**Hand-over after the customer visit: thin metal-gear wing servo**

The customer is a specialist maker of sailplane equipment who sells through dealers. They need a servo that lies flat inside a thin wing and moves an aileron or flap through an arm and pushrod. They expect 4,000 a year.

**Fixed by the wing and existing accessories**
- Bay for the body: 30.5 x 35.5 mm, 10.2 mm deep. Mounting lugs and the lead's outlet may reach 7 mm beyond the body, at mid-depth.
- Three 2.5 mm screws through the bay's depth: two 36 mm apart and 4 mm below the shaft-end face, one on the centreline 34.5 mm further down.
- Shaft 8.9 mm off the body's centre, on the lead's side.
- Dealers stock a 25.4 mm metal arm with a 25-tooth, 5 mm spline and an M2.5 screw. It must fit.
- JR plug; supply up to 8.4 V.

**Performance at 8.4 V**
- 0.81 N m at stall and 0.2 N m lasting.
- 60° in 0.09 s or less; travel at least ±60°.
- Play at the shaft no more than 0.5°, because loose flaps flutter.

**Other needs**
- Up to 33 g with everything in the bag.
- The bag holds a one-sided arm for 1.5 mm pushrod wire at radii from 8 to 18 mm, and a two-sided arm for 1.8 mm pins out to 15 mm. Both must survive a stall.
- The wing bay is closed and dry.
- Dealers replace stripped gears at the counter, with a small screwdriver and no soldering.
- The case's colour must not chip.

**Money and workshop**
The shop price will be about $130, so our works cost should stay under $65. We are a small precision machining shop. Our finest gear hob is module 0.3 and our smallest reamer is 2 mm.

**Design reasoning**

**What the wing asks of the servo**

1. **Load cases.** A stall at 0.81 N m is occasional; 0.2 N m lasts. On the 25.4 mm arm a stall pushes with 0.81 / 0.0254 = 32 N. On a short arm it is far worse: at 6.8 mm radius it is 119 N. That short arm sizes the shaft's supports.

**A motor as thick as the case**

2. **Motor.** I choose a brushed coreless motor, 10 mm across and 20.5 mm long. An 8 mm motor would sit inside closed walls, but has 64% of the cross-section. For similar torque it would need about 20.5 / 0.64 = 32 mm of length, and the gearbox above the motor takes 11.5 mm of the 35.1 mm height. A brushless motor needs a three-phase drive, which the cost aim does not favour.

3. **Windows.** The case is 10 mm thick, so the 10.1 mm motor bore breaks through both broad faces. I cut a clean window 4.2 mm wide on each side, where the wall has grown to 0.4 mm, instead of leaving feather edges. The dry bay allows an open case.

4. **Three case sections.** The motor enters the gear deck from below and the gears from above, so the deck needs a cover at each end. The middle section holds motor, pins, bush and sensor. The bottom holds the board, and the top holds the bearing and side lugs. Four M1.6 x 20 screws enter from the top and grip 4 mm of thread in the bottom.

5. **Case material.** All sections are 6061-T6. The case weighs about 14 g; in steel it would weigh about 40 g, more than the whole mass allowance. Glass-filled nylon has about a tenth of the stiffness, too little for 0.6 mm walls beside the gears and for pressed-in pins.

**248:1 in 16.5 mm**

6. **Number of meshes.** The gear room is 8.8 mm wide. At module 0.3, 28 teeth are the most that fit, so an eight-tooth pinion gives 3.5:1. Four such meshes reach only 150:1. Five give 27/8 x 28/8 x 27/9 x 27/9 x 21/9 = 248:1.

7. **Two shared pins.** Four compound gears on pins of their own, in line, would need 5.2 + 3 x 5.4 + 5.9 = 27.3 mm between motor and output. There are 16.5 mm. So the gears stack alternately on two pins, 1.2 mm in front and 1.5 mm behind, with 0.15 mm between wheels.

8. **Torque and speed.** Motor, bridge and lead together have 3.53 ohms, so the motor draws 2.4 A and gives 5.4 mN m. With an estimated train efficiency of 0.62, the output has 5.4 x 248 x 0.62 = 0.83 N m. At 31,800 rpm the output turns at 128 rpm, or 60° in 0.078 s.

9. **Gear strength.** The last mesh carries 0.81 N m / 3.81 mm base radius = 213 N. It gets module 0.4 and 3.1 mm of common width. Only the first wheel is brass; the others are case-hardened 16MnCr5. That includes the motor pinion, which is bonded to the motor's shaft: in brass it could strip before the wheel, since each of its teeth works 27/8 = 3.4 times as often. I estimate 2,200 MPa on the flanks at stall against a static limit of 2,400, but only at the pitch point. Lower on the pinions' flanks, where one pair of teeth carries alone, the last two meshes reach about 2,400. That leaves no margin, even without shock: both meshes need wider teeth, to be worked out before release.

10. **Plain bores.** The gears run greased on hardened pins. Ball bearings in four gears would eat into both the cost and the small pinions. The bores are below our smallest reamer, so they are sized by a round broach before hardening, with 0.018 mm of play.

**Holding the shaft against the pushrod**

11. **Supports.** An MR84 ball bearing (4 x 8 x 2) sits under the spline, and a bronze bush 9.1 mm lower. A second ball bearing would cost more where the load is smaller. A 9 mm bearing would break into the screw-head notches, which stand only 0.34 mm from the 8 mm seat.

12. **Bearing load.** The supplied arm's plate lies 5 mm above the bearing's middle. At worst the bearing carries 119 x 14.1 / 9.1 + 213 x 0.69 = about 330 N. Its static rating is 139 N. With the pushrod at 20.4 mm it is 210 N at stall, and 52 N at the lasting torque.

13. **Shaft.** It is hardened 420 stainless with the spline as its head. Bearing and wheel go on from below. The wheel's boss then holds the inner ring against the head, and the wheel's press fit keeps the shaft from being pulled out.

**Position, lead and arms**

14. **Sensor.** A 7 mm potentiometer under the shaft has a 330° track and needs three wires. A fork grips the shaft's 1.2 mm blade without play. A magnetic sensor would need a magnet and a second board there. The controller limits travel to ±75°.

15. **Wiring.** The board stands in two channels beside the motor. Motor and sensor wires keep their slack in loops over it, so it can be soldered while it lies open. A silicone grommet, pinched by its notch, holds the three-core lead.

16. **Arms.** Both are PA6-GF30. The single arm has holes from 6.8 to 20.4 mm, the double arm from 8.7 to 17 mm on each side. Their M2.5 screw has a pan head with a cross recess, as a button head would ask the dealer for a 1.5 mm hex key.

**Making 4,000 a year**

- Case sections: milled, then anodised. Die castings would still need their seats and threads machined, and casting alloys anodise poorly. The anodised colour is part of the surface and cannot flake like paint. All gear-train seats of a section are cut in one set-up, with the pin seats within a 0.02 mm zone.
- Gears: turned, broached and hobbed. In the four compound gears the wheel is pressed over its pinion's shortened teeth, so both can be hobbed without a cutter run-out between them.
- Shaft: turned, with the spline broached over the head, then hardened and ground.
- Bush: turned and reamed at 2 mm, which our tooling allows.
- Arms: injection moulded. Grommet: compression moulded.
- Bought: motor, potentiometer, bearing, pins, shims, screws, plug and twist tie.

**Assembly and service**

1. Press the bush into the middle section; screw in the sensor.
2. Bond the pinion to the motor shaft, and the motor into its bore.
3. Press in both pins. Add the four greased gears and a picked shim on each stack.
4. Fit the shaft with its bearing and wheel, then the top section.
5. Stick the foam pad under the middle section and thread the lead through the grommet. Solder the board to lead, motor and sensor. Put film, board and grommet into the bottom section, slide it over the motor and tighten the screws.

For a gear change the dealer removes the arm and four screws and lifts the top off. No wire is touched, and the old shims go back on their stacks.

**Check against the brief**

- Bay and screws: met. The body is 30.1 x 35.2 mm with labels and 10 mm thick; the lugs reach 6.3 mm and the grommet 5 mm beyond it. Screw holes are 3.1 mm, at the given places.
- Shaft place, arm screw, plug and supply: met. The spline has 25 teeth and is 4.92 mm over the tips; its fit in the stocked metal arm is to be tested.
- Stall torque: 0.83 N m calculated, to be tested, since efficiency decides it. The bearing misses with the pushrod closer in than about 10 mm: in the innermost hole 139 / 330 = 0.42, where makers ask 0.5 for a slow pivot. Hard stalls there can mark its races. It must become a full-complement bearing of the same size, rated at 0.5 x 330 = 165 N or more; if none can be had, we must ask the customer whether the arms may start at 10 mm. Both figures rise if the stall test shows more than 0.81 N m.
- Lasting 0.2 N m: a quarter of stall; motor heating to be tested in a closed bay, where no air carries the heat away.
- Speed: 0.078 s calculated, to be tested.
- Travel: met, ±75°.
- Play: missed. The sum is about 0.8° against 0.5°. Bores that we cannot grind after hardening are the price of pins this small. The third and fourth gears, whose play counts most, must therefore be broached tighter and, hardened and with their wheels pressed on, have their bores lapped by an outside shop, all to one size so that spares fit any pin. Whether that reaches 0.5° has to be worked out and measured, and it adds cost.
- Mass: 29.3 g is the design figure with arms and screw. It is to be weighed, since the case alone takes about 14 g. With the bought parts that makes 25 g; gears, shaft, arms and bare board add about 5 g and the lead about 2.5 g, before the board's components. So the 33 g limit is open, and if the scales show more, the bottom section must be milled lighter.
- Arms: radii met. The single arm's 1.6 mm holes span 6.8 to 20.4 mm against 8 to 18, and the double arm's 2 mm holes reach 17 mm against 15. Bending reaches about 42 MPa in the single arm and 53 MPa in the double, where moist PA6-GF30 breaks at about 100; stall to be tested.
- Dry bay: suitable, but the windows leave the case unsealed.
- Gear change: met, with two small cross screwdrivers, PH0 for the case and PH1 for the arm. The motor pinion alone can't be changed without soldering, but the brass wheel, which lifts out, strips first: both bear the same tooth force, and the pinion's hardened roots stand about 2,300 MPa where brass breaks at about 400. The old shims fit again: gear lengths agree within 0.01 mm, so two new gears in a stack take at most 0.02 mm of its end play, which is at least 0.03 mm.
- Colour: met.
- Cost: not costed, so the $65 limit isn't shown; purchase prices and machining times must be added up. The brushed motor, plain gear bores and single ball bearing serve it.

The model below still has the old bearing, gear bores and tooth widths. Play, bearing and tooth flanks all hold up its release.

design.py (build123d, millimetres) builds the pieces and their assembly, and ends with product, the parts list, where each made piece names the folder of its shop programs. Its other words: bodies: what moves as one, the first standing still; joins: how the copies of a body hold; joints: a tree, each at 0 in the pose drawn; couples: gears, screws, belts and cables; cables: drawn only; order: each copy with the way it comes from, and how far; show: about six seconds of the product at work; beside: lies by the product; in_place: wound, tied or threaded where it sits; yearly: how many are made in a year; spec: the ratings, loads, sizes and flows of such a product; drives: what moves each axis; tools: tool points with their payload; tolerances: datums, sizes and fits that matter, by piece. Part 1 of 2:

FILE: design.py
"""Thin wing servo, 10 mm class: coreless motor, five metal spur meshes, three-part aluminium case."""
import math

from build123d import *


# The servo lies on a broad face. In its pieces' own frame z runs along the shaft and +y points to the floor;
# a "level" is a distance along the shaft from the bottom end of the case.

# Case
LENGTH, THICK, HEIGHT = 30, 10, 35.1
BOTTOM_H, MIDDLE_H = 17.6, 9.5
SEAM = BOTTOM_H + MIDDLE_H
TOP_H = HEIGHT - SEAM
CORNER_R, EDGE_BREAK = 1.3, 0.2
LUG_T, LUG_R, LUG_HOLE = 2, 1, 3.1
LUG_SPAN, LUG_PITCH, LUG_BLEND = 42, 36, 0.5
LUG_PLAIN = 2  # the lugs' chamfers stop so far from the case, where the cutter has no room
END_LUG_W, END_LUG_L, END_LUG_HOLE_AT = 10, 6.3, 3.4
SCREW_INSET, NOTCH_DEPTH, NOTCH_R = 1.5, 1.5, 1.65
SCREW_X, SCREW_Y = LENGTH / 2 - SCREW_INSET, THICK / 2 - SCREW_INSET
SCREW_D, SCREW_PITCH, SCREW_HEAD_D, SCREW_HEAD_H = 1.6, 0.35, 2.8, 0.85  # JCIS 10-70, type 3
SCREW_L, SCREW_CLEAR = 20, 1.7
TAP_DRILL, TAP_DEPTH, TAP_DRILL_DEPTH = 1.25, 4.7, 5.6
LIP_H, LIP_PLAY, LEAD_IN = 0.8, 0.05, 0.2
COAT = 0.01  # room for the anodising in a seat, on the diameter
SEAT_POSITION = 0.02  # zone of the gear pins' seats, which set the meshes' centres

# Motor and its windows
MOTOR_X, MOTOR_D, MOTOR_L, MOTOR_FACE = 7.6, 10, 20.5, 23.6
WINDOW_W, WINDOW_START = 4.2, 2.6
MOTOR_CAP_L = 0.4
MOTOR_BORE, MOTOR_NOSE_D, MOTOR_NOSE_L, MOTOR_SHAFT_D, MOTOR_SHAFT_L = 10.1, 3.5, 0.6, 1, 2.4
MOTOR_FLAT, BOND = 0.9, 0.02  # across the shaft's flat; the pinion slips on with this play for retaining compound
MOTOR_TAG_Y, MOTOR_TAG_L = (-1.8, -0.3), 1.4

# Gear train, from the motor to the output: module, teeth, profile shift, pressure angle; 248:1
# The steel gears are case-hardened. At stall their roots bear up to 1,000 MPa, thin rims counted, and their flanks 2,200 MPa,
# under the static limits of 2,300 and 2,400; at the lasting 0.2 N m, 250 and 1,100 MPa, under the endurance limits of 640 and 1,500.
FINE, COARSE = 0.3, 0.4
MOTOR_PINION, FIRST_WHEEL = (FINE, 8, 0.55, 20), (FINE, 27, -0.71, 20)
FIRST_PINION, SECOND_WHEEL = (FINE, 8, 0.65, 20), (FINE, 28, -0.65, 20)
PINION, WHEEL = (FINE, 9, 0.65, 25), (FINE, 27, -0.65, 25)  # third and fourth meshes
FOURTH_PINION, OUTPUT_WHEEL = (COARSE, 9, 0.55, 25), (COARSE, 21, -0.79, 25)
MOTOR_PINION_D, FIRST_PINION_D, PINION_D, FOURTH_PINION_D = 3.24, 3.28, 3.57, 4.72  # topped, so that the tips keep a land
FIRST_WHEEL_D, SECOND_WHEEL_D, WHEEL_D, OUTPUT_WHEEL_D = 8.26, 8.56, 8.3, 8.56
BACKLASH = 0.006  # off each tooth; with the play of bores and bush the output has about 0.8 degrees
FAST_BACKLASH = 0.026  # off the teeth of the first three wheels: a tight spot there would hold the motor, and the output hardly feels their play
OUTPUT_X = -8.9
FRONT_PIN_X, REAR_PIN_X = MOTOR_X - 5.2, OUTPUT_X + 5.9
FRONT_PIN_D, FRONT_PIN_L, REAR_PIN_D, REAR_PIN_L = 1.2, 8, 1.5, 10
PIN_PRESS, PIN_SLIP, PIN_PLAY = 0.02, 0.015, 0.15  # tight in the deck, a slip fit in the top case, and room over the ends
# The pins' seats are smaller than any reamer here, and are milled with a spring pass and gauged
# The gears' bores are too small to hone, and are sized by a round broach before hardening
BORE_PLAY = 0.018  # as broached; the pressed-on wheel closes the bore under it to about 0.01
FRONT_BORE, REAR_BORE = FRONT_PIN_D + BORE_PLAY, REAR_PIN_D + BORE_PLAY  # hardening moves them by about 0.002; gauged afterwards
# The gears' ends are ground to 0.01. A shim on top of each stack is picked from 0.15 to 0.25 to leave END_PLAY within 0.02
SHIM_RIM, SHIM_T, SHIM_PLAY, END_PLAY = 0.45, 0.2, 0.05, 0.05
WHEEL_GAP, OUTPUT_GAP = 0.15, 0.25  # between the wheels; under the output wheel, which floats with its shaft
# A wheel is broached to its pinion's teeth, gauged to H7, and pressed over a stub where these are ground down: stub and pilot hole
FIRST_STUB, STUB, FOURTH_STUB, PRESS, STUB_LEAD_IN = (2.8, 2.3), (3.1, 2.6), (4, 3.4), 0.02, 0.1
HUB, HUB_WALL = 0.1, 0.35  # thrust boss under each wheel; it passes inside the next wheel's tips
BRASS_WHEEL_W, SECOND_WHEEL_W, THIRD_WHEEL_W, FOURTH_WHEEL_W = 0.65, 0.5, 0.7, 1.8
MOTOR_PINION_L = 1.6

# Levels in the gearbox
FRONT_PIN_LEVEL, REAR_PIN_LEVEL, DECK, BEARING_LEVEL = 23.9, 24.2, 24.9, 32.7
STEP = DECK + BRASS_WHEEL_W + WHEEL_GAP
THIRD_LEVEL = STEP + SECOND_WHEEL_W + WHEEL_GAP
FOURTH_LEVEL = THIRD_LEVEL + THIRD_WHEEL_W + WHEEL_GAP
OUTPUT_LEVEL = FOURTH_LEVEL + HUB + FOURTH_WHEEL_W + OUTPUT_GAP
FIRST_PINION_L, SHORT_PINION_L = THIRD_LEVEL - DECK, FOURTH_LEVEL - STEP
THIRD_PINION_L = FOURTH_LEVEL + FOURTH_WHEEL_W + WHEEL_GAP - THIRD_LEVEL
FOURTH_PINION_L = BEARING_LEVEL - END_PLAY - SHIM_T - FOURTH_LEVEL  # its shim keeps the teeth clear of the bearing's outer ring
CEILING = THIRD_LEVEL + THIRD_PINION_L + SHIM_T + END_PLAY
FRONT_PIN_END, REAR_PIN_END = FRONT_PIN_LEVEL + FRONT_PIN_L, REAR_PIN_LEVEL + REAR_PIN_L
MOTOR_PINION_LEVEL = MOTOR_FACE + MOTOR_SHAFT_L - MOTOR_PINION_L

# Gear room
ROOM_W, ROOM_END, ROOM_R = 8.8, 11.1, 2.1
FIRST_WELL_D, MOTOR_WELL_D, FOURTH_WELL_D = 8.5, 4.4, 5.1
LIP_R, SEAT_LEAD_IN = 0.4, 0.15
HOLLOW_X, HOLLOW_L, HOLLOW_W, ROOF = 7.8, 7, 8, 1

# Output shaft: 25-tooth spline of 5 mm, tapped M2.5. The spline is its head, so that a broach passes right over it;
# bearing and wheel go on from the other end
SPLINE, SPLINE_D, SPLINE_L, SPLINE_CHAMFER = (0.18, 25, 0.2, 20), 4.92, 3.3, 0.3
ARM_SCREW_D, ARM_SCREW_PITCH, ARM_SCREW_L = 2.5, 0.45, 4
ARM_TAP_DRILL, ARM_TAP_DEPTH, ARM_DRILL_DEPTH = 2.05, 4, 5
SHAFT_HOLE = 5.4  # clears the bearing's inner ring
# The screws' notches leave room for a bearing of 8 at most, the usual size in this class. With a pushrod in the arm's outer hole
# it carries up to 52 N at the lasting torque and 210 N at stall, against a static rating of 139 N: a static safety of 2.7 and 0.66,
# where bearing makers ask 0.5 of a slow pivot that need not run quietly.
BEARING_BORE, BEARING_D, BEARING_W = 4, 8, 2  # MR84
INNER_RING_D, OUTER_RING_BORE = 5.1, 6.9
BEARING_SEAT_D, SHAFT_PLAY = BEARING_BORE + 0.004, 0.08  # k5; end play over the bush
DRIVE_D, DRIVE_FLATS, DRIVE_PRESS, DRIVE_IN = 3.9, 3.1, 0.02, 0.1  # the wheel's seat, tight on round and flats, runs on under the bearing
NECK_D, JOURNAL_D, JOURNAL_L, DRIVE_CONE = 2.8, 1.975, 3.7, 0.3  # the journal keeps 0.01 of play in the pressed-in bush
BLADE_T, BLADE_L = 1.2, 1.5  # drives the sensor
BUSH_D, BUSH_BORE, BUSH_L = 3.5, 2, 2
FLANGE_D, FLANGE_T, FLANGE_SEAT_D = 4.2, 0.5, 4.4
BUSH_LEVEL = STEP - BUSH_L - SHAFT_PLAY
FLANGE_LEVEL = BUSH_LEVEL + BUSH_L - FLANGE_T
SHAFT_LEVEL = STEP - JOURNAL_L
HEAD_LEVEL = BEARING_LEVEL + BEARING_W
OUTPUT_WHEEL_W = BEARING_LEVEL - WHEEL_GAP - OUTPUT_LEVEL

# Position sensor: its nose pilots in the bush's reamed seat, and its rotor is a plastic fork that springs onto the shaft's blade
POT_D, POT_H, POT_LEVEL, POT_PLAY, POT_NOSE_L = 7, 3.5, 18.9, 0.2, 0.8
FORK_D, FORK_DEPTH, FORK_GRIP = 2.7, 2.6, 0.04
POT_EAR, POT_EAR_T, POT_SCREW_L = (4.9, -1.2), 0.5, 3
POT_TAG_PITCH, POT_TAG_Y, POT_TAG_L = 1.5, -2, 1.4
POT_TAP_DEPTH, POT_DRILL_DEPTH = 3.1, 4

# Board bay
BAY_X0, BAY_X1, BAY_W, BAY_R, FLOOR = -11.5, 1.7, 8.2, 2.1, 1
BAY_X, BAY_L = (BAY_X0 + BAY_X1) / 2, BAY_X1 - BAY_X0
UPPER_BAY_W, LIP_GAP = 7.1, 6
TAG_ROOM_D, WIRE_SLOT_W, WIRE_SLOT_Y = 8, 4.2, -1.2
BOARD_W, BOARD_L, BOARD_T, BOARD_R, BOARD_Y = 14.2, 16.2, 0.8, 0.5, 2.2
CHANNEL_D, CHANNEL_PITCH, CHANNEL_FLARE = 1.7, 13, 0.3
FILM_W, FILM_L, FILM_T = 8, 14, 0.1
FOAM_L, FOAM_W, FOAM_T, FOAM_AT = 10, 3, 2.5, (-4.9, 2)  # the board's edge squeezes it by a third
# Solder pads on the board, from the middle of its lower edge
LEAD_PADS = [(-1.8, 12.3), (-1.8, 13.8), (-1.8, 15.3)]  # minus, plus, signal
POT_PADS = [(5, 12.4), (5, 13.6), (5, 14.8)]  # plus, wiper, minus
MOTOR_PADS = [(-5.2, 1.8), (5.2, 1.8)]
# The inner wires are about 25 long, so that the board goes into the bottom case before the motor does; their slack lies in loops over the board
POT_LOOP_LEVEL, POT_LOOP_Y, POT_LOOP_PITCH = 11, -1.7, 0.7
MOTOR_LOOPS = [[(1.5, -1.8, 2.1), (-1.3, -2.9, 4.4), (-3, -3.3, 7.6), (-6, -3.3, 8.8), (-9, -3.1, 7.2), (-10.1, -1.6, 4.8)],
               [(1.5, -0.3, 2), (-3, -0.2, 2.1), (-5.8, -0.2, 4.8), (-3, -0.2, 7.6), (0, -0.2, 5.6)]]  # x, y, level

# Grommet and lead
GROMMET_LEVEL, GROMMET_OUT = 15.15, 5
COLLAR_W, COLLAR_H, COLLAR_T = 5.6, 3.2, 1
NOSE_ROOT, NOSE_TIP = (5.2, 2.8), (4.9, 2.4)
GROMMET_NECK_W, GROMMET_NECK_H = 2 * (BOTTOM_H - GROMMET_LEVEL), 2.6  # as the notch holds it
GROMMET_SQUEEZE, GROMMET_FLANGE = 0.25, (6.5, 3.4)  # the notch pinches the neck onto the lead
NECK_CHAMFER, NOTCH_FLARE, COLLAR_R = 0.4, 0.3, 0.15  # the collar hides the neck's and the notch's lead-ins
WIRE_D = 1.25
MOTOR_WIRE_D, THIN_WIRE_D = 0.8, 0.6
HANK_AT, HANK_TURN, HANK_Z = (-50.5, 17.5), 44, 4
# The hank's outer turn, along and across it, from the waist round the near loop and the far loop
NEAR_LOOP = [(-1.5, -2.6), (-7, -4), (-12, -5.6), (-17, -6.2), (-22, -5.4), (-25.6, -2.6), (-27, 1), (-25.4, 4.2), (-21, 6), (-15, 5.8), (-8.5, 4.4), (-2.5, 3.6)]
FAR_LOOP = [(4, 4.2), (9.5, 5.4), (15, 5.9), (19.4, 4.8), (21.8, 0.8), (19.6, -3.4), (14.5, -5.2), (9.5, -4.4), (4.5, -2.2)]
LEAD_RUN = [(-23, 15.3, 5, 15), (-27, 15.8, 4.8, 55), (-31.5, 17.3, 4.4, 85), (-36, 18.8, 4.1, 90), (-41, 19.2, 4, 90), (-46.4, 17.8, 4, 90)]  # x, y, z, twist
PLUG_L, PLUG_W, PLUG_T, PLUG_PITCH = 14, 7.9, 2.7, 2.54  # JR servo plug
PLUG_AT, PLUG_TILT, CONTACT, CONTACT_L = (3.8, 0.9), 4, 1.6, 11
PLUG_WAY, PLUG_FUNNEL = 1, 0.4
TIE_W, TIE_T, TIE_LOOP, TIE_V = 2.4, 0.5, (8.8, 5.8), 0.5
TIE_TAILS = [(15, -5, 5), (13.5, -17, 4)]  # length, swing, rise

LABEL_T, LABEL_R = 0.1, 0.5
SIDE_LABEL, SIDE_LABEL_LEVEL = (9.7, 5.4), 6.7
TOP_LABEL, TOP_LABEL_X = (13.8, 8), 2

# Arms, supplied loose; either pushes onto the spline and is held by the arm screw
ARM_HUB_D, ARM_HUB_H, ARM_SOCKET, ARM_T, ARM_DRAFT, ARM_FILLET = 6.8, 4.4, 3, 2.2, 1, 0.5
ARM_GRIP = 0.025  # the socket's grooves narrow from the teeth's size by so much: it starts by hand and the screw draws it tight
ARM_RELIEF, ARM_RECESS_D, ARM_RECESS = 0.05, 5.2, 0.3  # the spline bears on its flanks only; seat of the screw's head
DOUBLE_HOLES, DOUBLE_HOLE_D, DOUBLE_TIP_D, DOUBLE_ROOT_D = (8.7, 13.5, 17), 2, 4, 6.2
EJECTORS, EJECTOR_D, EJECTOR_DEPTH = [(4.9, 1.7), (11.3, 1.3)], 1.3, 0.1  # pin marks on each side of the double arm
SINGLE_HOLES, SINGLE_HOLE_D, SINGLE_TIP_D, SINGLE_ROOT_D = [6.8 + 3.4 * i for i in range(5)], 1.6, 3.6, 7.2
ARM_SCREW_CLEAR, ARM_SCREW_HEAD_D, ARM_SCREW_HEAD_H = 2.7, 5, 2.1  # ISO 7045
REACH = 25.4
DOUBLE_ARM_AT, SINGLE_ARM_AT, ARM_SCREW_AT = (19, 22.5), (-1, 40), (15, 38.5)
DOUBLE_ARM_TURN, SINGLE_ARM_TURN = 86, 15

BASE = (Align.CENTER, Align.CENTER, Align.MIN)
HANG = (Align.CENTER, Align.CENTER, Align.MAX)


def polar(r, angle):
    return r * math.cos(angle), r * math.sin(angle)


def half_tooth(gear, r, thin=BACKLASH):
    """Half the angle that an involute tooth spans at radius r."""
    module, teeth, shift, angle = gear
    alpha = math.radians(angle)
    roll = math.acos(min(module * teeth / 2 * math.cos(alpha) / r, 1))
    return (math.pi / 2 + 2 * shift * math.tan(alpha) - thin / module) / teeth + math.tan(alpha) - alpha - math.tan(roll) + roll


def toothed(gear, outside, thin=BACKLASH, relief=0):
    """A spur gear's outline with round roots and a tooth on +x."""
    module, teeth, shift, angle = gear
    tip, root = outside / 2 + relief, module * (teeth / 2 - 1.25 + shift) + relief
    start = max(module * teeth / 2 * math.cos(math.radians(angle)), root + 0.25 * module)
    radii, pitch = [start + (tip - start) * f for f in (0, 0.2, 0.55, 1)], math.tau / teeth
    with BuildSketch(mode=Mode.PRIVATE) as outline:
        with BuildLine():
            for k in range(teeth):
                rising = [polar(r, k * pitch - half_tooth(gear, r, thin)) for r in radii]
                falling = [polar(r, k * pitch + half_tooth(gear, r, thin)) for r in reversed(radii)]
                Spline(*rising)
                ThreePointArc(rising[-1], polar(tip, k * pitch), falling[0])
                Spline(*falling)
                ThreePointArc(falling[-1], polar(root, (k + 0.5) * pitch), polar(start, (k + 1) * pitch - half_tooth(gear, start, thin)))
        make_face()
    return outline.sketch


def broached(gear, stub):
    """A wheel's bore: its pinion's stub teeth, to size on their flanks and tight on their round tips."""
    stub_d, pilot = stub
    root, tip, pitch = pilot / 2, (stub_d - PRESS) / 2, math.tau / gear[1]
    radii = (root, (root + tip) / 2, tip)
    with BuildSketch(mode=Mode.PRIVATE) as bore:
        with BuildLine():
            for k in range(gear[1]):
                rising = [polar(r, k * pitch - half_tooth(gear, r)) for r in radii]
                falling = [polar(r, k * pitch + half_tooth(gear, r)) for r in reversed(radii)]
                ThreePointArc(*rising)
                ThreePointArc(rising[-1], polar(tip, k * pitch), falling[0])
                ThreePointArc(*falling)
                ThreePointArc(falling[-1], polar(root, (k + 0.5) * pitch), polar(root, (k + 1) * pitch - half_tooth(gear, root)))
        make_face()
    return bore.sketch


def flatted():
    """The motor pinion's bore, with the shaft's flat on +x."""
    with BuildSketch(mode=Mode.PRIVATE) as bore:
        Circle((MOTOR_SHAFT_D + BOND) / 2)
        split(bisect_by=Plane.YZ.offset(MOTOR_FLAT - (MOTOR_SHAFT_D - BOND) / 2), keep=Keep.BOTTOM)
    return bore.sketch


def two_flats():
    """The output wheel's bore, with its flats toward +y and -y."""
    with BuildSketch(mode=Mode.PRIVATE) as bore:
        Circle((DRIVE_D - DRIVE_PRESS) / 2)
        Rectangle(DRIVE_D, DRIVE_FLATS - DRIVE_PRESS, mode=Mode.INTERSECT)
    return bore.sketch


def lug(length, width, hole_at):
    """A mounting lug along x from its root, with z through its thickness."""
    with BuildPart(mode=Mode.PRIVATE) as part:
        with BuildSketch() as outline:
            with Locations((LUG_PLAIN, 0)):
                Rectangle(length - LUG_PLAIN, width, align=(Align.MIN, Align.CENTER))
            fillet(outline.vertices().group_by(Axis.X)[-1], LUG_R)
        extrude(amount=LUG_T / 2, both=True)
        chamfer([e for e in part.edges() if abs(e.center().Z) > LUG_T / 4 and e.center().X > LUG_PLAIN + 1], EDGE_BREAK)
        Box(LUG_PLAIN, width, LUG_T, align=(Align.MIN, Align.CENTER, Align.CENTER))
        with Locations((hole_at, 0)):
            Hole(LUG_HOLE / 2)
        chamfer([e for e in part.edges().filter_by(GeomType.CIRCLE) if abs(e.radius - LUG_HOLE / 2) < 0.01], SEAT_LEAD_IN)
    return part.part


def make_bottom_case():
    rim = Plane.XY.offset(BOTTOM_H)
    with BuildPart() as case:
        with BuildSketch():
            RectangleRounded(LENGTH, THICK, CORNER_R)
        extrude(amount=BOTTOM_H)
        chamfer(case.edges().group_by(Axis.Z)[0], EDGE_BREAK)
        with Locations(Plane((0, 0, 0), x_dir=(0, 0, -1), z_dir=(0, 1, 0))):
            add(lug(END_LUG_L, END_LUG_W, END_LUG_HOLE_AT))
        with BuildSketch(rim):  # the motor's bore breaks out in a window on each face
            with Locations((MOTOR_X, 0)):
                Circle(MOTOR_BORE / 2)
                Rectangle(WINDOW_W, THICK + 2)
        extrude(amount=WINDOW_START - BOTTOM_H, mode=Mode.SUBTRACT)
        with BuildSketch(rim):  # board bay with its two channels, and the way for the motor's wires
            with Locations((BAY_X, 0)):
                RectangleRounded(BAY_L, BAY_W, BAY_R)
            with Locations((BAY_X, BOARD_Y)), GridLocations(CHANNEL_PITCH, 0, 2, 1):
                Circle(CHANNEL_D / 2)
            with Locations((MOTOR_X, 0)):
                Circle(TAG_ROOM_D / 2)
            with Locations((BAY_X, WIRE_SLOT_Y)):
                Rectangle(MOTOR_X - BAY_X, WIRE_SLOT_W, align=(Align.MIN, Align.CENTER))
        extrude(amount=FLOOR - BOTTOM_H, mode=Mode.SUBTRACT)
        with Locations((-LENGTH / 2, 0, BOTTOM_H)):  # grommet notch
            Box(LENGTH / 2, GROMMET_NECK_H, GROMMET_NECK_W, align=(Align.MIN, Align.CENTER, Align.MAX), mode=Mode.SUBTRACT)
        with BuildSketch(Plane.YZ), Locations((0, BOTTOM_H)):  # lead-ins of the notch, the bay, the channels and the motor's bore
            Trapezoid(GROMMET_NECK_H + 2 * NOTCH_FLARE, NOTCH_FLARE, 45, rotation=180, align=(Align.CENTER, Align.MIN))
        extrude(amount=-LENGTH / 2, mode=Mode.SUBTRACT)
        with BuildSketch(rim), Locations((BAY_X, 0)):
            RectangleRounded(BAY_L + 2 * LEAD_IN, BAY_W + 2 * LEAD_IN, BAY_R + LEAD_IN)
        extrude(amount=-LEAD_IN, taper=45, mode=Mode.SUBTRACT)
        with Locations((BAY_X, BOARD_Y, BOTTOM_H)), GridLocations(CHANNEL_PITCH, 0, 2, 1):
            Cone(CHANNEL_D / 4, CHANNEL_D / 2 + CHANNEL_FLARE, CHANNEL_D / 4 + CHANNEL_FLARE, align=HANG, mode=Mode.SUBTRACT)
        with Locations((MOTOR_X, 0, BOTTOM_H)):
            Cone(MOTOR_BORE / 2 - LEAD_IN, MOTOR_BORE / 2 + LEAD_IN, 2 * LEAD_IN, rotation=(0, 0, 90), align=HANG, mode=Mode.SUBTRACT)
        with Locations(rim), GridLocations(2 * SCREW_X, 2 * SCREW_Y, 2, 2):
            Hole(SCREW_D / 2, TAP_DEPTH)
            Hole(TAP_DRILL / 2, TAP_DRILL_DEPTH)
    return case.part


def upper_lips():
    with BuildSketch(mode=Mode.PRIVATE) as lips:
        SlotCenterToCenter(-2 * OUTPUT_X, ROOM_W - 2 * LIP_PLAY)
        Rectangle(2 * ROOM_END, THICK, mode=Mode.SUBTRACT)
        fillet(lips.vertices().filter_by(lambda v: abs(v.Y) > 1), LIP_R)
    return lips.sketch


def pressed_seat(pin_d):
    return pin_d - PIN_PRESS + COAT


def slip_seat(pin_d):
    return pin_d + PIN_SLIP + COAT


def make_middle_case():
    def level(z):
        return Plane.XY.offset(z - BOTTOM_H)

    with BuildPart() as case:
        with BuildSketch():
            RectangleRounded(LENGTH, THICK, CORNER_R)
        extrude(amount=MIDDLE_H)
        extrude(level(SEAM) * upper_lips(), amount=LIP_H)  # two lips pilot the top case
        chamfer(case.edges().group_by(Axis.Z)[-1], LEAD_IN)
        with BuildSketch():  # two more pilot the bottom case
            with Locations((BAY_X, 0)):
                RectangleRounded(BAY_L - 2 * LIP_PLAY, BAY_W - 2 * LIP_PLAY, BAY_R - LIP_PLAY)
                Rectangle(BAY_L, LIP_GAP, mode=Mode.SUBTRACT)
        extrude(amount=-LIP_H)
        with BuildSketch(level(POT_LEVEL)):  # upper end of the board bay
            with Locations((BAY_X, 0)):
                RectangleRounded(BAY_L, UPPER_BAY_W, BAY_R)
            with Locations((OUTPUT_X, 0)):
                Circle((POT_D + POT_PLAY) / 2)
        extrude(amount=-MIDDLE_H, mode=Mode.SUBTRACT)
        with BuildSketch(level(MOTOR_FACE)):
            with Locations((MOTOR_X, 0)):
                Circle(MOTOR_BORE / 2)
                Rectangle(WINDOW_W, THICK + 2)
        extrude(amount=-MIDDLE_H, mode=Mode.SUBTRACT)
        with BuildSketch(level(STEP)):  # gear room
            RectangleRounded(2 * ROOM_END, ROOM_W, ROOM_R)
        extrude(amount=MIDDLE_H, mode=Mode.SUBTRACT)
        with BuildSketch(level(DECK)):  # wells of the first wheel and the motor's pinion
            with Locations((FRONT_PIN_X, 0)):
                Circle(FIRST_WELL_D / 2)
            with Locations((MOTOR_X, 0)):
                Circle(MOTOR_WELL_D / 2)
        extrude(amount=MIDDLE_H, mode=Mode.SUBTRACT)
        for x, d, z, floor in ((FRONT_PIN_X, FRONT_PIN_D, DECK, FRONT_PIN_LEVEL), (REAR_PIN_X, REAR_PIN_D, STEP, REAR_PIN_LEVEL)):
            with Locations((x, 0, z - BOTTOM_H)):  # the pins are pressed down to their seats' floors
                CounterSinkHole(pressed_seat(d) / 2, d / 2 + HUB, z - floor, 90)
        with Locations((OUTPUT_X, 0, FLANGE_LEVEL - BOTTOM_H)):  # seat of the bush's flange
            Cylinder(FLANGE_SEAT_D / 2, MIDDLE_H, align=BASE, mode=Mode.SUBTRACT)
        with Locations((MOTOR_X, 0)):  # pilots the motor's nose
            Hole(MOTOR_NOSE_D / 2)
        with Locations((OUTPUT_X, 0)):  # sensor pocket
            Hole(BUSH_D / 2)
            Cylinder((POT_D + POT_PLAY) / 2, POT_LEVEL + POT_H - BOTTOM_H, align=BASE, mode=Mode.SUBTRACT)
        with Locations((OUTPUT_X + POT_EAR[0], POT_EAR[1], POT_LEVEL - BOTTOM_H)):
            Cylinder(SCREW_D / 2, POT_TAP_DEPTH, align=BASE, mode=Mode.SUBTRACT)
            Cylinder(TAP_DRILL / 2, POT_DRILL_DEPTH, align=BASE, mode=Mode.SUBTRACT)
        with GridLocations(2 * SCREW_X, 2 * SCREW_Y, 2, 2):
            Hole(SCREW_CLEAR / 2)
    return case.part


def make_top_case():
    with BuildPart() as case:
        with BuildSketch() as outline:
            RectangleRounded(LENGTH, THICK, CORNER_R)
            Rectangle(LENGTH + 2 * LUG_BLEND + EDGE_BREAK, LUG_T)
            fillet([v for v in outline.vertices() if abs(v.Y) < LUG_T and abs(v.X) < LENGTH / 2 + 0.01], LUG_BLEND)
        extrude(amount=TOP_H)
        with Locations(*[Plane((way * LENGTH / 2, 0, TOP_H / 2), x_dir=(way, 0, 0), z_dir=(0, 1, 0)) for way in (1, -1)]):
            add(lug((LUG_SPAN - LENGTH) / 2, TOP_H, (LUG_PITCH - LENGTH) / 2))
        with BuildSketch(Plane.XY.offset(TOP_H)):  # corner notches for the screw heads
            with GridLocations(LENGTH + 2 * SCREW_INSET, THICK + 2 * SCREW_INSET, 2, 2):
                RectangleRounded(6 * SCREW_INSET, 6 * SCREW_INSET, NOTCH_R)
        extrude(amount=-NOTCH_DEPTH, mode=Mode.SUBTRACT)
        chamfer([e for e in case.edges().group_by(Axis.Z)[-1] if abs(e.center().Y) > THICK / 2 - 0.01], EDGE_BREAK)
        with GridLocations(2 * SCREW_X, 2 * SCREW_Y, 2, 2):
            Hole(SCREW_CLEAR / 2)
        with BuildSketch():  # gear room
            SlotCenterToCenter(-2 * OUTPUT_X, ROOM_W)
        extrude(amount=CEILING - SEAM, mode=Mode.SUBTRACT)
        with BuildSketch():  # wells of the last mesh
            with Locations((OUTPUT_X, 0)):
                Circle(ROOM_W / 2)
            with Locations((REAR_PIN_X, 0)):
                Circle(FOURTH_WELL_D / 2)
        extrude(amount=BEARING_LEVEL - SEAM, mode=Mode.SUBTRACT)
        with BuildSketch(), Locations((HOLLOW_X, 0)):
            RectangleRounded(HOLLOW_L, HOLLOW_W, ROOM_R)
        extrude(amount=TOP_H - ROOF, mode=Mode.SUBTRACT)
        with Locations((OUTPUT_X, 0)):  # seat of the MR84 bearing; its floor touches the outer ring only
            Cylinder((BEARING_D + COAT) / 2, HEAD_LEVEL - SEAM, align=BASE, mode=Mode.SUBTRACT)
            Hole(SHAFT_HOLE / 2)
        with Locations((OUTPUT_X, 0, BEARING_LEVEL - SEAM)):
            Cone(BEARING_D / 2 + LEAD_IN, BEARING_D / 2 - LEAD_IN, 2 * LEAD_IN, align=BASE, mode=Mode.SUBTRACT)
        for x, d, z, end in ((FRONT_PIN_X, FRONT_PIN_D, CEILING, FRONT_PIN_END), (REAR_PIN_X, REAR_PIN_D, BEARING_LEVEL, REAR_PIN_END)):
            with Locations(Pos(x, 0, z - SEAM) * Rot(180, 0, 0)):  # pin seats
                CounterSinkHole(slip_seat(d) / 2, d / 2 + SEAT_LEAD_IN, end + PIN_PLAY - z, 90)
    return case.part


def pinion(gear, outside, length, stub, stub_l, bore):
    with BuildPart() as part:
        extrude(toothed(gear, outside), amount=length)
        with BuildSketch(Plane.XZ):  # thrust boss, and the stub with its lead-in
            boss, r = bore / 2 + HUB_WALL, stub[0] / 2
            Polygon((boss, 0), (outside, 0), (outside, HUB + stub_l), (r, HUB + stub_l), (r, HUB + STUB_LEAD_IN), (r - STUB_LEAD_IN, HUB), (boss, HUB), align=None)
        revolve(axis=Axis.Z, mode=Mode.SUBTRACT)
        Hole(bore / 2)
    return part.part


def wheel(gear, outside, width, bore, thin=BACKLASH):
    with BuildPart() as part:
        extrude(toothed(gear, outside, thin), amount=width)
        extrude(bore, amount=width, mode=Mode.SUBTRACT)
    return part.part


def make_motor_pinion():
    with BuildPart() as part:
        extrude(toothed(MOTOR_PINION, MOTOR_PINION_D), amount=MOTOR_PINION_L)
        extrude(flatted(), amount=MOTOR_PINION_L, mode=Mode.SUBTRACT)
    return part.part


def make_first_pinion():
    return pinion(FIRST_PINION, FIRST_PINION_D, FIRST_PINION_L, FIRST_STUB, BRASS_WHEEL_W, FRONT_BORE)


def make_short_pinion():
    return pinion(PINION, PINION_D, SHORT_PINION_L, STUB, SECOND_WHEEL_W, REAR_BORE)


def make_third_pinion():
    return pinion(PINION, PINION_D, THIRD_PINION_L, STUB, THIRD_WHEEL_W, FRONT_BORE)


def make_fourth_pinion():
    return pinion(FOURTH_PINION, FOURTH_PINION_D, FOURTH_PINION_L, FOURTH_STUB, FOURTH_WHEEL_W, REAR_BORE)


def make_brass_wheel():
    return wheel(FIRST_WHEEL, FIRST_WHEEL_D, BRASS_WHEEL_W, broached(FIRST_PINION, FIRST_STUB), FAST_BACKLASH)


def make_second_wheel():
    return wheel(SECOND_WHEEL, SECOND_WHEEL_D, SECOND_WHEEL_W, broached(PINION, STUB), FAST_BACKLASH)


def make_third_wheel():
    return wheel(WHEEL, WHEEL_D, THIRD_WHEEL_W, broached(PINION, STUB), FAST_BACKLASH)


def make_fourth_wheel():
    return wheel(WHEEL, WHEEL_D, FOURTH_WHEEL_W, broached(FOURTH_PINION, FOURTH_STUB))


def make_output_gear():
    """It stands on the boss that holds the bearing's inner ring against the shaft's head."""
    with BuildPart() as gear:
        Cylinder(INNER_RING_D / 2, WHEEL_GAP, align=BASE)
        extrude(Plane.XY.offset(WHEEL_GAP) * toothed(OUTPUT_WHEEL, OUTPUT_WHEEL_D), amount=OUTPUT_WHEEL_W)
        extrude(two_flats(), amount=WHEEL_GAP + OUTPUT_WHEEL_W, mode=Mode.SUBTRACT)
    return gear.part


def shaft_steps():
    """Diameters and levels of the output shaft, from the blade's end to the head."""
    cone, seat = OUTPUT_LEVEL + DRIVE_CONE, BEARING_LEVEL + DRIVE_IN
    return [(JOURNAL_D - 2 * LEAD_IN, SHAFT_LEVEL), (JOURNAL_D, SHAFT_LEVEL + LEAD_IN), (JOURNAL_D, STEP), (NECK_D, STEP),
            (NECK_D, cone - (DRIVE_D - NECK_D) / 2), (DRIVE_D, cone), (DRIVE_D, seat),
            (BEARING_SEAT_D, seat + DRIVE_IN), (BEARING_SEAT_D, HEAD_LEVEL)]


def make_output_shaft():
    def level(z):
        return Plane.XY.offset(z - SHAFT_LEVEL)

    top = HEIGHT + SPLINE_L
    with BuildPart() as shaft:
        extrude(level(HEAD_LEVEL) * toothed(SPLINE, SPLINE_D, 0), amount=top - HEAD_LEVEL)
        with Locations(level(top)):
            Cone(SPLINE_D / 2 - SPLINE_CHAMFER + SPLINE_D, SPLINE_D / 2 - SPLINE_CHAMFER, SPLINE_D, align=HANG, mode=Mode.INTERSECT)
        with BuildSketch(Plane.XZ):
            Polygon((0, 0), *[(d / 2, z - SHAFT_LEVEL) for d, z in shaft_steps()], (0, HEAD_LEVEL - SHAFT_LEVEL), align=None)
        revolve(axis=Axis.Z)
        for across, end in ((DRIVE_FLATS, BEARING_LEVEL + DRIVE_IN), (BLADE_T, SHAFT_LEVEL + BLADE_L)):
            with BuildSketch(), GridLocations(0, across + DRIVE_D, 1, 2):  # flats of the wheel's seat and of the blade
                Rectangle(DRIVE_D, DRIVE_D)
            extrude(amount=end - SHAFT_LEVEL, mode=Mode.SUBTRACT)
        with Locations(level(top)):
            CounterSinkHole(ARM_SCREW_D / 2, ARM_SCREW_D / 2 + LEAD_IN, ARM_TAP_DEPTH, 90)
            Hole(ARM_TAP_DRILL / 2, ARM_DRILL_DEPTH)
    return shaft.part


def make_bush():
    with BuildPart() as bush:
        Cylinder((BUSH_D + PRESS) / 2, BUSH_L, align=BASE)
        chamfer(bush.edges().group_by(Axis.Z)[0], LEAD_IN)
        with Locations((0, 0, BUSH_L)):
            Cylinder(FLANGE_D / 2, FLANGE_T, align=HANG)
        Hole(BUSH_BORE / 2)
    return bush.part


def pin(d, length):
    with BuildPart() as part:
        Cylinder(d / 2, length, align=BASE)
        chamfer(part.edges().filter_by(GeomType.CIRCLE), SEAT_LEAD_IN)
    return part.part


def make_front_pin():
    return pin(FRONT_PIN_D, FRONT_PIN_L)


def make_gear_pin():
    return pin(REAR_PIN_D, REAR_PIN_L)


def shim(pin_d):
    with BuildPart() as part:
        Cylinder(pin_d / 2 + SHIM_RIM, SHIM_T, align=BASE)
        Hole((pin_d + SHIM_PLAY) / 2)
    return part.part


def make_front_shim():
    return shim(FRONT_PIN_D)


def make_shim():
    return shim(REAR_PIN_D)


def make_bearing_inner():
    with BuildPart() as ring:
        Cylinder(INNER_RING_D / 2, BEARING_W, align=BASE)
        Hole(BEARING_BORE / 2)
    return ring.part


def make_bearing_outer():
    with BuildPart() as ring:
        Cylinder(BEARING_D / 2, BEARING_W, align=BASE)
        chamfer(ring.edges().filter_by(GeomType.CIRCLE), SEAT_LEAD_IN)
        Hole(OUTER_RING_BORE / 2)
        with Locations((0, 0, BEARING_W / 2)):
            Cylinder(OUTER_RING_BORE / 2, BEARING_W - 0.5)
        Hole(INNER_RING_D / 2 + 0.02)
    return ring.part


def make_motor_can():
    with BuildPart() as can:
        Cylinder(MOTOR_D / 2, MOTOR_L - MOTOR_CAP_L, align=HANG)
        fillet(can.edges().group_by(Axis.Z)[-1], 0.4)
        Cylinder(MOTOR_NOSE_D / 2 - 0.015, MOTOR_NOSE_L, align=BASE)
        Hole(MOTOR_SHAFT_D / 2 + 0.02)
    return can.part


def make_motor_cap():
    with BuildPart() as cap:
        Cylinder(MOTOR_D / 2 - 0.05, MOTOR_CAP_L, align=BASE)
        fillet(cap.edges().group_by(Axis.Z)[0], 0.3)
        with Locations(*[(-1, y) for y in MOTOR_TAG_Y]):  # solder tags
            Box(1, 0.3, MOTOR_TAG_L, align=HANG)
    return cap.part


def make_motor_shaft():
    with BuildPart() as shaft:
        with Locations((0, 0, MOTOR_SHAFT_L)):
            Cylinder(MOTOR_SHAFT_D / 2, MOTOR_SHAFT_L + MOTOR_L - MOTOR_CAP_L - END_PLAY, align=HANG)
        chamfer(shaft.edges().group_by(Axis.Z)[-1], 0.05)
        with Locations((MOTOR_FLAT - MOTOR_SHAFT_D / 2, 0, MOTOR_SHAFT_L)):  # the flat's end locates the pinion
            Box(1, 1, MOTOR_PINION_L, align=(Align.MIN, Align.CENTER, Align.MAX), mode=Mode.SUBTRACT)
    return shaft.part


def make_pot_body():
    with BuildPart() as pot:
        Cylinder(POT_D / 2, POT_H, align=BASE)
        chamfer(pot.edges().group_by(Axis.Z)[-1], 0.3)
        with BuildSketch():  # fixing ear
            SlotCenterPoint((POT_EAR[0] * 0.6, POT_EAR[1] * 0.6), POT_EAR, SCREW_HEAD_D)
            with Locations(POT_EAR):
                Circle(SCREW_CLEAR / 2, mode=Mode.SUBTRACT)
            with Locations((0, POT_TAG_Y + 2.4)):
                Rectangle(2 * POT_D, POT_D, align=(Align.CENTER, Align.MIN), mode=Mode.SUBTRACT)
        extrude(amount=-POT_EAR_T)
        with Locations((0, POT_TAG_Y)), GridLocations(POT_TAG_PITCH, 0, 3, 1):
            Box(0.8, 0.3, POT_TAG_L, align=HANG)
        with Locations((0, 0, POT_H)):
            Cylinder(BUSH_D / 2 - 0.015, POT_NOSE_L, align=BASE)
        chamfer(pot.edges().group_by(Axis.Z)[-1], LEAD_IN)
        with Locations((0, 0, POT_H + POT_NOSE_L)):
            Hole(FORK_D / 2 + 0.04, POT_H + POT_NOSE_L - 0.5)
    return pot.part


def make_pot_rotor():
    top, slot = POT_H + POT_NOSE_L, (BLADE_T - FORK_GRIP) / 2
    with BuildPart() as rotor:
        with Locations((0, 0, top)):
            Cylinder(FORK_D / 2, top - 0.55, align=HANG)
        with BuildSketch(Plane.YZ):  # the fork's slot, with a lead-in
            side = [(slot, top - FORK_DEPTH), (slot, top - 2 * LEAD_IN), (slot + LEAD_IN, top)]
            Polygon(*side, *[(-y, z) for y, z in reversed(side)], align=None)
        extrude(amount=FORK_D, both=True, mode=Mode.SUBTRACT)
    return rotor.part


def pan_screw(length):
    with BuildPart() as screw:
        Cylinder(SCREW_HEAD_D / 2, SCREW_HEAD_H, align=BASE)
        fillet(screw.edges().group_by(Axis.Z)[-1], 0.5)
        Cylinder(SCREW_D / 2, length, align=HANG)
        chamfer(screw.edges().group_by(Axis.Z)[0], 0.2)
        for plane in (Plane.XZ, Plane.YZ):  # cross recess
            with BuildSketch(plane), Locations((0, SCREW_HEAD_H)):
                Polygon((-0.85, 0), (-0.25, -0.8), (0.25, -0.8), (0.85, 0), align=None)
            extrude(amount=0.2, both=True, mode=Mode.SUBTRACT)
    return screw.part


def make_case_screw():
    return pan_screw(SCREW_L)


def make_pot_screw():
    return pan_screw(POT_SCREW_L)


def make_arm_screw():
    with BuildPart() as screw:
        with BuildSketch(Plane.XZ):
            with BuildLine():
                rim, crown = (ARM_SCREW_HEAD_D / 2, 0.4), (1, ARM_SCREW_HEAD_H)
                Polyline(crown, (0, ARM_SCREW_HEAD_H), (0, -ARM_SCREW_L), (1, -ARM_SCREW_L), (ARM_SCREW_D / 2, 0.25 - ARM_SCREW_L), (ARM_SCREW_D / 2, 0), (rim[0], 0), rim)
                RadiusArc(crown, rim, 3)
            make_face()
        revolve(axis=Axis.Z)
        for plane in (Plane.XZ, Plane.YZ):  # cross recess
            with BuildSketch(plane), Locations((0, ARM_SCREW_HEAD_H)):
                Polygon((-1.3, 0), (-0.4, -1.5), (0.4, -1.5), (1.3, 0), align=None)
            extrude(amount=0.3, both=True, mode=Mode.SUBTRACT)
    return screw.part


def sheet(length, width, thickness, r):
    with BuildPart() as part:
        with BuildSketch():
            RectangleRounded(length, width, r)
        extrude(amount=thickness)
    return part.part


def make_board():
    with BuildPart() as board:
        with BuildSketch():
            RectangleRounded(BOARD_W, BOARD_L, BOARD_R, align=(Align.CENTER, Align.MIN))
        extrude(amount=BOARD_T)
    return board.part


def make_film():
    return sheet(FILM_W, FILM_L, FILM_T, LABEL_R)


def make_foam_pad():
    return sheet(FOAM_L, FOAM_W, FOAM_T, LABEL_R)


def make_side_label():
    return sheet(*SIDE_LABEL, LABEL_T, LABEL_R)


def make_top_label():
    return sheet(*TOP_LABEL, LABEL_T, LABEL_R)


def make_grommet():
    """Along z from the case's outer face; x is the lead's width."""
    wall = BAY_X0 + LENGTH / 2
    with BuildPart() as grommet:
        with BuildSketch():
            RectangleRounded(COLLAR_W, COLLAR_H, 0.4)
        extrude(amount=COLLAR_T)
        fillet(grommet.edges().group_by(Axis.Z)[-1], COLLAR_R)
        with BuildSketch(Plane.XY.offset(COLLAR_T)):
            RectangleRounded(*NOSE_ROOT, 0.4)
        with BuildSketch(Plane.XY.offset(GROMMET_OUT)):
            RectangleRounded(*NOSE_TIP, 0.4)
        loft()
        with BuildSketch() as neck:
            Rectangle(GROMMET_NECK_W, GROMMET_NECK_H + GROMMET_SQUEEZE)
            chamfer(neck.vertices(), NECK_CHAMFER)
        extrude(amount=-wall)
        with Locations((0, 0, -wall)):  # inner flange
            Box(*GROMMET_FLANGE, COLLAR_T, align=HANG)
        with BuildSketch():
            SlotOverall(3 * WIRE_D, WIRE_D)
        extrude(amount=2 * GROMMET_OUT, both=True, mode=Mode.SUBTRACT)
    return grommet.part


def make_plug():
    """Along x from the wires' end; it stands on edge, with z across its three ways."""
    with BuildPart() as plug:
        Box(PLUG_L, PLUG_T, PLUG_W, align=(Align.MIN, Align.CENTER, Align.CENTER))
        chamfer(plug.edges().filter_by(Axis.X).group_by(Axis.Y)[-1], 0.5)  # the bevels key it
        ways = [k * PLUG_PITCH for k in (-1, 0, 1)]
        with Locations(*[(0, 0, z) for z in ways]):
            Box(PLUG_L - 1, CONTACT, CONTACT, align=(Align.MIN, Align.CENTER, Align.CENTER), mode=Mode.SUBTRACT)
            Box(PLUG_L, PLUG_WAY, PLUG_WAY, align=(Align.MIN, Align.CENTER, Align.CENTER), mode=Mode.SUBTRACT)
        chamfer([e for wire in plug.faces().sort_by(Axis.X)[-1].inner_wires() for e in wire.edges()], PLUG_FUNNEL)
        with Locations(*[(PLUG_L - 4.5, -PLUG_T / 2, z) for z in ways]):  # latch windows
            Box(4, PLUG_T / 2, 1.3, mode=Mode.SUBTRACT)
    return plug.part


def make_contact():
    with BuildPart() as contact:
        Box(CONTACT_L, CONTACT, CONTACT, align=(Align.MIN, Align.CENTER, Align.CENTER))
        Box(CONTACT_L, 0.7, 0.7, align=(Align.MIN, Align.CENTER, Align.CENTER), mode=Mode.SUBTRACT)
        Box(3, WIRE_D, WIRE_D, align=(Align.MIN, Align.CENTER, Align.CENTER), mode=Mode.SUBTRACT)  # crimp barrel
    return contact.part


def make_twist_tie():
    """Two turns about x, a twisted knot on top and two tails."""
    width, height = TIE_LOOP
    with BuildPart() as tie:
        for x, skew in ((-1, 6), (1, -4)):
            with BuildSketch(Plane.YZ.offset(x).rotated((0, 0, skew))):
                RectangleRounded(width, height, 1.8)
                RectangleRounded(width - 2 * TIE_T - 0.2, height - 2 * TIE_T - 0.4, 1.1, mode=Mode.SUBTRACT)
            extrude(amount=TIE_W / 2, both=True)
        for k in range(5):
            with BuildSketch(Plane.XY.offset(height / 2 - 0.3 + 0.75 * k)), Locations((0, 1)):
                Ellipse(1.4, 0.9, rotation=45 * k)
        loft()
        for k, (length, swing, rise) in enumerate(TIE_TAILS):
            with Locations(Pos(0, 1, height / 2 + 2.3 - 0.6 * k) * Rot(0, 0, swing) * Rot(0, -rise - 2 * k, 0) * Rot(20, 0, 0)):
                Box(length, TIE_W - 0.6, TIE_T - 0.1, align=(Align.MIN, Align.CENTER, Align.CENTER))
    return tie.part


def arm(tips, end_d, root_d, holes, hole_d, marks=()):
    """Plate on z = 0, the splined socket open toward +z."""
    with BuildPart() as part:
        with BuildSketch():
            Circle(root_d / 2)
            lean = math.acos((root_d - end_d) / 2 / max(tips))
            for tip in tips:
                (a, b), (c, d), way = polar(root_d / 2, lean), polar(end_d / 2, lean), math.copysign(1, tip)
                Polygon((way * a, -way * b), (tip + way * c, -way * d), (tip + way * c, way * d), (way * a, way * b), align=None)
                with Locations((tip, 0)):
                    Circle(end_d / 2)
        extrude(amount=ARM_T + ARM_FILLET)
        with BuildSketch(Plane.XZ) as face:  # the plate's face blends into the hub
            with Locations((ARM_HUB_D / 2, ARM_T)):
                Rectangle(2 * max(tips), ARM_HUB_H, align=Align.MIN)
            fillet(face.vertices().group_by(Axis.Y)[0].sort_by(Axis.X)[0], ARM_FILLET)
        revolve(axis=Axis.Z, mode=Mode.SUBTRACT)
        Cone(ARM_HUB_D / 2 + ARM_HUB_H * math.tan(math.radians(ARM_DRAFT)), ARM_HUB_D / 2, ARM_HUB_H, align=BASE)
        socket = [Plane.XY.offset(ARM_HUB_H - depth) * toothed(SPLINE, SPLINE_D, grip, ARM_RELIEF) for depth, grip in ((ARM_SOCKET, ARM_GRIP), (0, 0))]
        loft(socket, ruled=True, mode=Mode.SUBTRACT)
        with Locations((0, 0, ARM_HUB_H)):  # lead-in
            Cone(SPLINE_D / 2 - 3 * LEAD_IN, SPLINE_D / 2 + LEAD_IN, 4 * LEAD_IN, align=HANG, mode=Mode.SUBTRACT)
        for x, y in marks:
            with Locations((x, y, ARM_T - EJECTOR_DEPTH)):
                Cylinder(EJECTOR_D / 2, ARM_FILLET, align=BASE, mode=Mode.SUBTRACT)
        Cylinder(ARM_RECESS_D / 2, ARM_RECESS, align=BASE, mode=Mode.SUBTRACT)
        Hole(ARM_SCREW_CLEAR / 2)
        with Locations(*[(x, 0) for x in holes]):
            Hole(hole_d / 2)
    return part.part


def make_single_arm():
    return arm([SINGLE_HOLES[-1]], SINGLE_TIP_D, SINGLE_ROOT_D, SINGLE_HOLES, SINGLE_HOLE_D)


def make_double_arm():
    holes = [way * x for x in DOUBLE_HOLES for way in (1, -1)]
    return arm(holes[-2:], DOUBLE_TIP_D, DOUBLE_ROOT_D, holes, DOUBLE_HOLE_D, [(way * x, way * y) for x, y in EJECTORS for way in (1, -1)])


SERVO = Pos(0, 0, THICK / 2) * Rot(-90, 0, 0)
HANK = Pos(*HANK_AT, HANK_Z) * Rot(0, 0, HANK_TURN)
PLUG = HANK * Pos(*PLUG_AT, 0) * Rot(0, -PLUG_TILT, 0)
BOARD = SERVO * Pos(BAY_X, BOARD_Y + BOARD_T / 2, FLOOR) * Rot(90, 0, 0)


def at(x, level, turn=0, y=0):
    return SERVO * Pos(x, y, level) * Rot(0, 0, turn)


def point(place, x=0, y=0, z=0):
    return [round(v, 3) for v in (place * Pos(x, y, z)).position]


def meshed(turn, pinion_gear, wheel_gear, toward):
    """The turn of a wheel that lies in the direction "toward" from a pinion turned so."""
    return toward + 180 + (180 - (turn - toward) * pinion_gear[1]) / wheel_gear[1]


FIRST_TURN = meshed(0, MOTOR_PINION, FIRST_WHEEL, 180)
SECOND_TURN = meshed(FIRST_TURN, FIRST_PINION, SECOND_WHEEL, 180)
THIRD_TURN = meshed(SECOND_TURN, PINION, WHEEL, 0)
FOURTH_TURN = meshed(THIRD_TURN, PINION, WHEEL, 180)
OUTPUT_TURN = meshed(FOURTH_TURN, FOURTH_PINION, OUTPUT_WHEEL, 180)


def run(points, d, finish, headings):
    """A wire through points. It heads at each from the one before to the one after, or as headings gives it by index."""
    ways = [Vector(points[min(i + 1, len(points) - 1)]) - Vector(points[max(i - 1, 0)]) for i in range(len(points))]
    for i, way in headings.items():
        ways[i] = Vector(way)
    return {"d": d, "finish": finish, "through": [["case", list(p), list(w.normalized())] for p, w in zip(points, ways)]}


def hank():
    """Three near loops and two far ones, each turn a wire's width inside the one before."""
    outer, path = NEAR_LOOP + FAR_LOOP, []
    for i in range(2 * len(outer) + len(NEAR_LOOP)):
        turn, k = divmod(i, len(outer))
        way = (Vector(outer[(k + 1) % len(outer)]) - Vector(outer[k - 1])).normalized()
        path.append(point(HANK, outer[k][0] + turn * WIRE_D * way.Y, outer[k][1] - turn * WIRE_D * way.X))
    return path


def lead_core(k, finish):
    """Core k of the flat lead (-1 minus, 0 plus, 1 signal), from its pad through the grommet and the hank to its contact."""
    x, y = LEAD_PADS[k + 1]
    pad = point(BOARD, x + 0.6, y, BOARD_T + WIRE_D / 2)
    grommet = [[u, GROMMET_LEVEL + k * WIRE_D, THICK / 2] for u in (BAY_X0 + COLLAR_T, -LENGTH / 2, -LENGTH / 2 - GROMMET_OUT)]
    twist = [[u, v + k * WIRE_D * math.cos(math.radians(a)), w - k * WIRE_D * math.sin(math.radians(a))] for u, v, w, a in LEAD_RUN]
    coil = [[u, v, w - k * WIRE_D] for u, v, w in hank()]
    plug = [point(PLUG, u, 0, -k * PLUG_PITCH) for u in (-0.5, 1, 3)]
    return run([pad] + grommet + twist + coil + plug, WIRE_D, finish, dict.fromkeys(range(4), (-1, 0, 0)))

def pot_wire(k, finish):
    """From a tag of the sensor, down the bay, round half a circle in a layer of its own, and back up to its pad."""
    x, (u, v), y = OUTPUT_X + k * POT_TAG_PITCH, POT_PADS[k + 1], POT_LOOP_Y - k * POT_LOOP_PITCH
    r = (BAY_X + u - x) / 2
    loop = [point(SERVO, x + r - a, y, POT_LOOP_LEVEL - b) for a, b in (polar(r, n * math.pi / 4) for n in range(5))]
    ends = point(SERVO, x, POT_TAG_Y, POT_LEVEL - POT_TAG_L + 0.3), point(BOARD, u, v, BOARD_T + THIN_WIRE_D / 2)
    return run([ends[0], *loop, ends[1]], THIN_WIRE_D, finish, {0: (0, -1, 0), 1: (0, -1, 0), 5: (0, 1, 0), 6: (0, 0.3, -1)})


def motor_wire(k, finish):
    """From a tag of the motor, through the slot in the web, round its loop and down to its pad."""
    tag = point(SERVO, MOTOR_X - 1, MOTOR_TAG_Y[k], MOTOR_FACE - MOTOR_L - MOTOR_TAG_L + 0.3)
    loop = [point(SERVO, *spot) for spot in MOTOR_LOOPS[k]]
    return run([tag, *loop, point(BOARD, *MOTOR_PADS[k], BOARD_T + MOTOR_WIRE_D / 3)], MOTOR_WIRE_D, finish, {0: (-1, 0, 0), 1: (-1, 0, 0)})


if __name__ == "__main__":
    case_screw, contact = make_case_screw(), make_contact()
    screw_tilt = math.atan((ARM_SCREW_HEAD_D - ARM_SCREW_D) / 2 / (ARM_SCREW_L - 0.25))
    assembly = Compound(children=[
        at(0, 0) * make_bottom_case(),  # Bottom case-1
        at(0, BOTTOM_H) * make_middle_case(),  # Middle case-1
        at(0, SEAM) * make_top_case(),  # Top case-1
        *[at(x, HEIGHT - NOTCH_DEPTH, 20, y) * case_screw for x in (-SCREW_X, SCREW_X) for y in (-SCREW_Y, SCREW_Y)],  # Case screw
        at(MOTOR_X, MOTOR_FACE) * make_motor_can(),  # Motor can-1
        at(MOTOR_X, MOTOR_FACE - MOTOR_L) * make_motor_cap(),  # Motor cap-1
        at(MOTOR_X, MOTOR_FACE) * make_motor_shaft(),  # Motor shaft-1
        at(MOTOR_X, MOTOR_PINION_LEVEL) * make_motor_pinion(),  # Motor pinion-1
        at(FRONT_PIN_X, FRONT_PIN_LEVEL) * make_front_pin(),  # Front gear pin-1
        at(REAR_PIN_X, REAR_PIN_LEVEL) * make_gear_pin(),  # Gear pin-1
        at(FRONT_PIN_X, DECK, FIRST_TURN) * make_first_pinion(),  # First pinion-1
        at(FRONT_PIN_X, DECK + HUB, FIRST_TURN) * make_brass_wheel(),  # Brass wheel-1
        at(REAR_PIN_X, STEP, SECOND_TURN) * make_short_pinion(),  # Short pinion-1
        at(REAR_PIN_X, STEP + HUB, SECOND_TURN) * make_second_wheel(),  # Second wheel-1
        at(FRONT_PIN_X, THIRD_LEVEL, THIRD_TURN) * make_third_pinion(),  # Third pinion-1
        at(FRONT_PIN_X, THIRD_LEVEL + HUB, THIRD_TURN) * make_third_wheel(),  # Third wheel-1
        at(REAR_PIN_X, FOURTH_LEVEL, FOURTH_TURN) * make_fourth_pinion(),  # Fourth pinion-1
        at(REAR_PIN_X, FOURTH_LEVEL + HUB, FOURTH_TURN) * make_fourth_wheel(),  # Fourth wheel-1
        at(FRONT_PIN_X, THIRD_LEVEL + THIRD_PINION_L) * make_front_shim(),  # Front shim-1
        at(REAR_PIN_X, FOURTH_LEVEL + FOURTH_PINION_L) * make_shim(),  # Shim-1
        at(OUTPUT_X, SHAFT_LEVEL, OUTPUT_TURN) * make_output_shaft(),  # Output shaft-1
        at(OUTPUT_X, BEARING_LEVEL, OUTPUT_TURN) * Rot(180, 0, 0) * make_output_gear(),  # Output gear-1
        at(OUTPUT_X, BUSH_LEVEL) * make_bush(),  # Bush-1
        at(OUTPUT_X, BEARING_LEVEL) * make_bearing_inner(),  # Bearing inner ring-1
        at(OUTPUT_X, BEARING_LEVEL) * make_bearing_outer(),  # Bearing outer ring-1
        at(OUTPUT_X, POT_LEVEL) * make_pot_body(),  # Potentiometer-1
        at(OUTPUT_X, POT_LEVEL, OUTPUT_TURN) * make_pot_rotor(),  # Potentiometer rotor-1
        at(OUTPUT_X + POT_EAR[0], POT_LEVEL - POT_EAR_T, 0, POT_EAR[1]) * Rot(180, 0, 0) * make_pot_screw(),  # Sensor screw-1
        BOARD * make_board(),  # Board-1
        BOARD * Pos(0, BOARD_L / 2 - 0.4, BOARD_Y + BOARD_T / 2 - BAY_W / 2) * make_film(),  # Insulating film-1
        at(FOAM_AT[0], POT_LEVEL - FOAM_T, 0, FOAM_AT[1]) * make_foam_pad(),  # Foam pad-1
        Pos(-LENGTH / 2, GROMMET_LEVEL, THICK / 2) * Rot(0, -90, 90) * make_grommet(),  # Grommet-1
        Pos(-LENGTH / 2, SIDE_LABEL_LEVEL, THICK / 2) * Rot(0, -90, 90) * make_side_label(),  # Side label-1
        at(TOP_LABEL_X, HEIGHT) * make_top_label(),  # Top label-1
        PLUG * make_plug(),  # Plug-1
        *[PLUG * Pos(PLUG_L - 1 - CONTACT_L, 0, k * PLUG_PITCH) * contact for k in (1, 0, -1)],  # Plug contact
        HANK * Pos(0, TIE_V, 0) * make_twist_tie(),  # Twist tie-1
        Pos(*DOUBLE_ARM_AT, 0) * Rot(0, 0, DOUBLE_ARM_TURN) * make_double_arm(),  # Double arm-1
        Pos(*SINGLE_ARM_AT, 0) * Rot(0, 0, SINGLE_ARM_TURN) * make_single_arm(),  # Single arm-1
        Pos(*ARM_SCREW_AT, ARM_SCREW_HEAD_D / 2 * math.cos(screw_tilt)) * Rot(0, 90 - math.degrees(screw_tilt), 0) * make_arm_screw(),  # Arm screw-1
    ])

ALUMINIUM, GEAR_STEEL = "aluminium 6061-T6", "case-hardening steel 16MnCr5"
MOTOR = "coreless motor 10 x 20.5, shaft 1 with a flat, 8.4 V, 35000 rpm, 2.5 A and 5.7 mN m at stall"
POT = "servo potentiometer 7 mm, 5k linear over 330 deg, without end stops, forked rotor for a 1.2 blade"
BEARING = "ball bearing MR84 open, 4 x 8 x 2"
SERVO_PLUG = "JR servo plug, 3 sockets at 2.54, supply 8.4 V 3 A and signal"
ALONG, BACK, UP = [0, 1, 0], [0, -1, 0], [0, 0, 1]
CASE_SCREWS = [f"Case screw-{i}" for i in range(1, 5)]


def thread(male, d, pitch, start, end):
    return {"male": male, "d": d, "pitch": pitch, "from": start, "to": end}


def hinge(name, body, x, level, **more):
    return {"name": name, "type": "hinge", "on": "case", "moves": body, "at": point(SERVO, x, 0, level), "axis": ALONG, **more}


def mesh(follows, drive, pinion_gear, wheel_gear, between):
    return {"follows": follows, "drive": drive, "ratio": -wheel_gear[1] / pinion_gear[1], "between": between}


def placed_seats(front_z, rear_z):
    return {"features": [{"at": point(Pos(x, 0, z)), "position": SEAT_POSITION} for x, z in ((FRONT_PIN_X, front_z), (REAR_PIN_X, rear_z))]}


def put(*copies, way=ALONG, travel=15):
    return {"put": list(copies), "from": way, "travel": travel}


def compound(name, pinion_copy, wheel_copy):
    return {"group": name, "steps": [{"put": [pinion_copy]}, put(wheel_copy, way=BACK, travel=5)]}
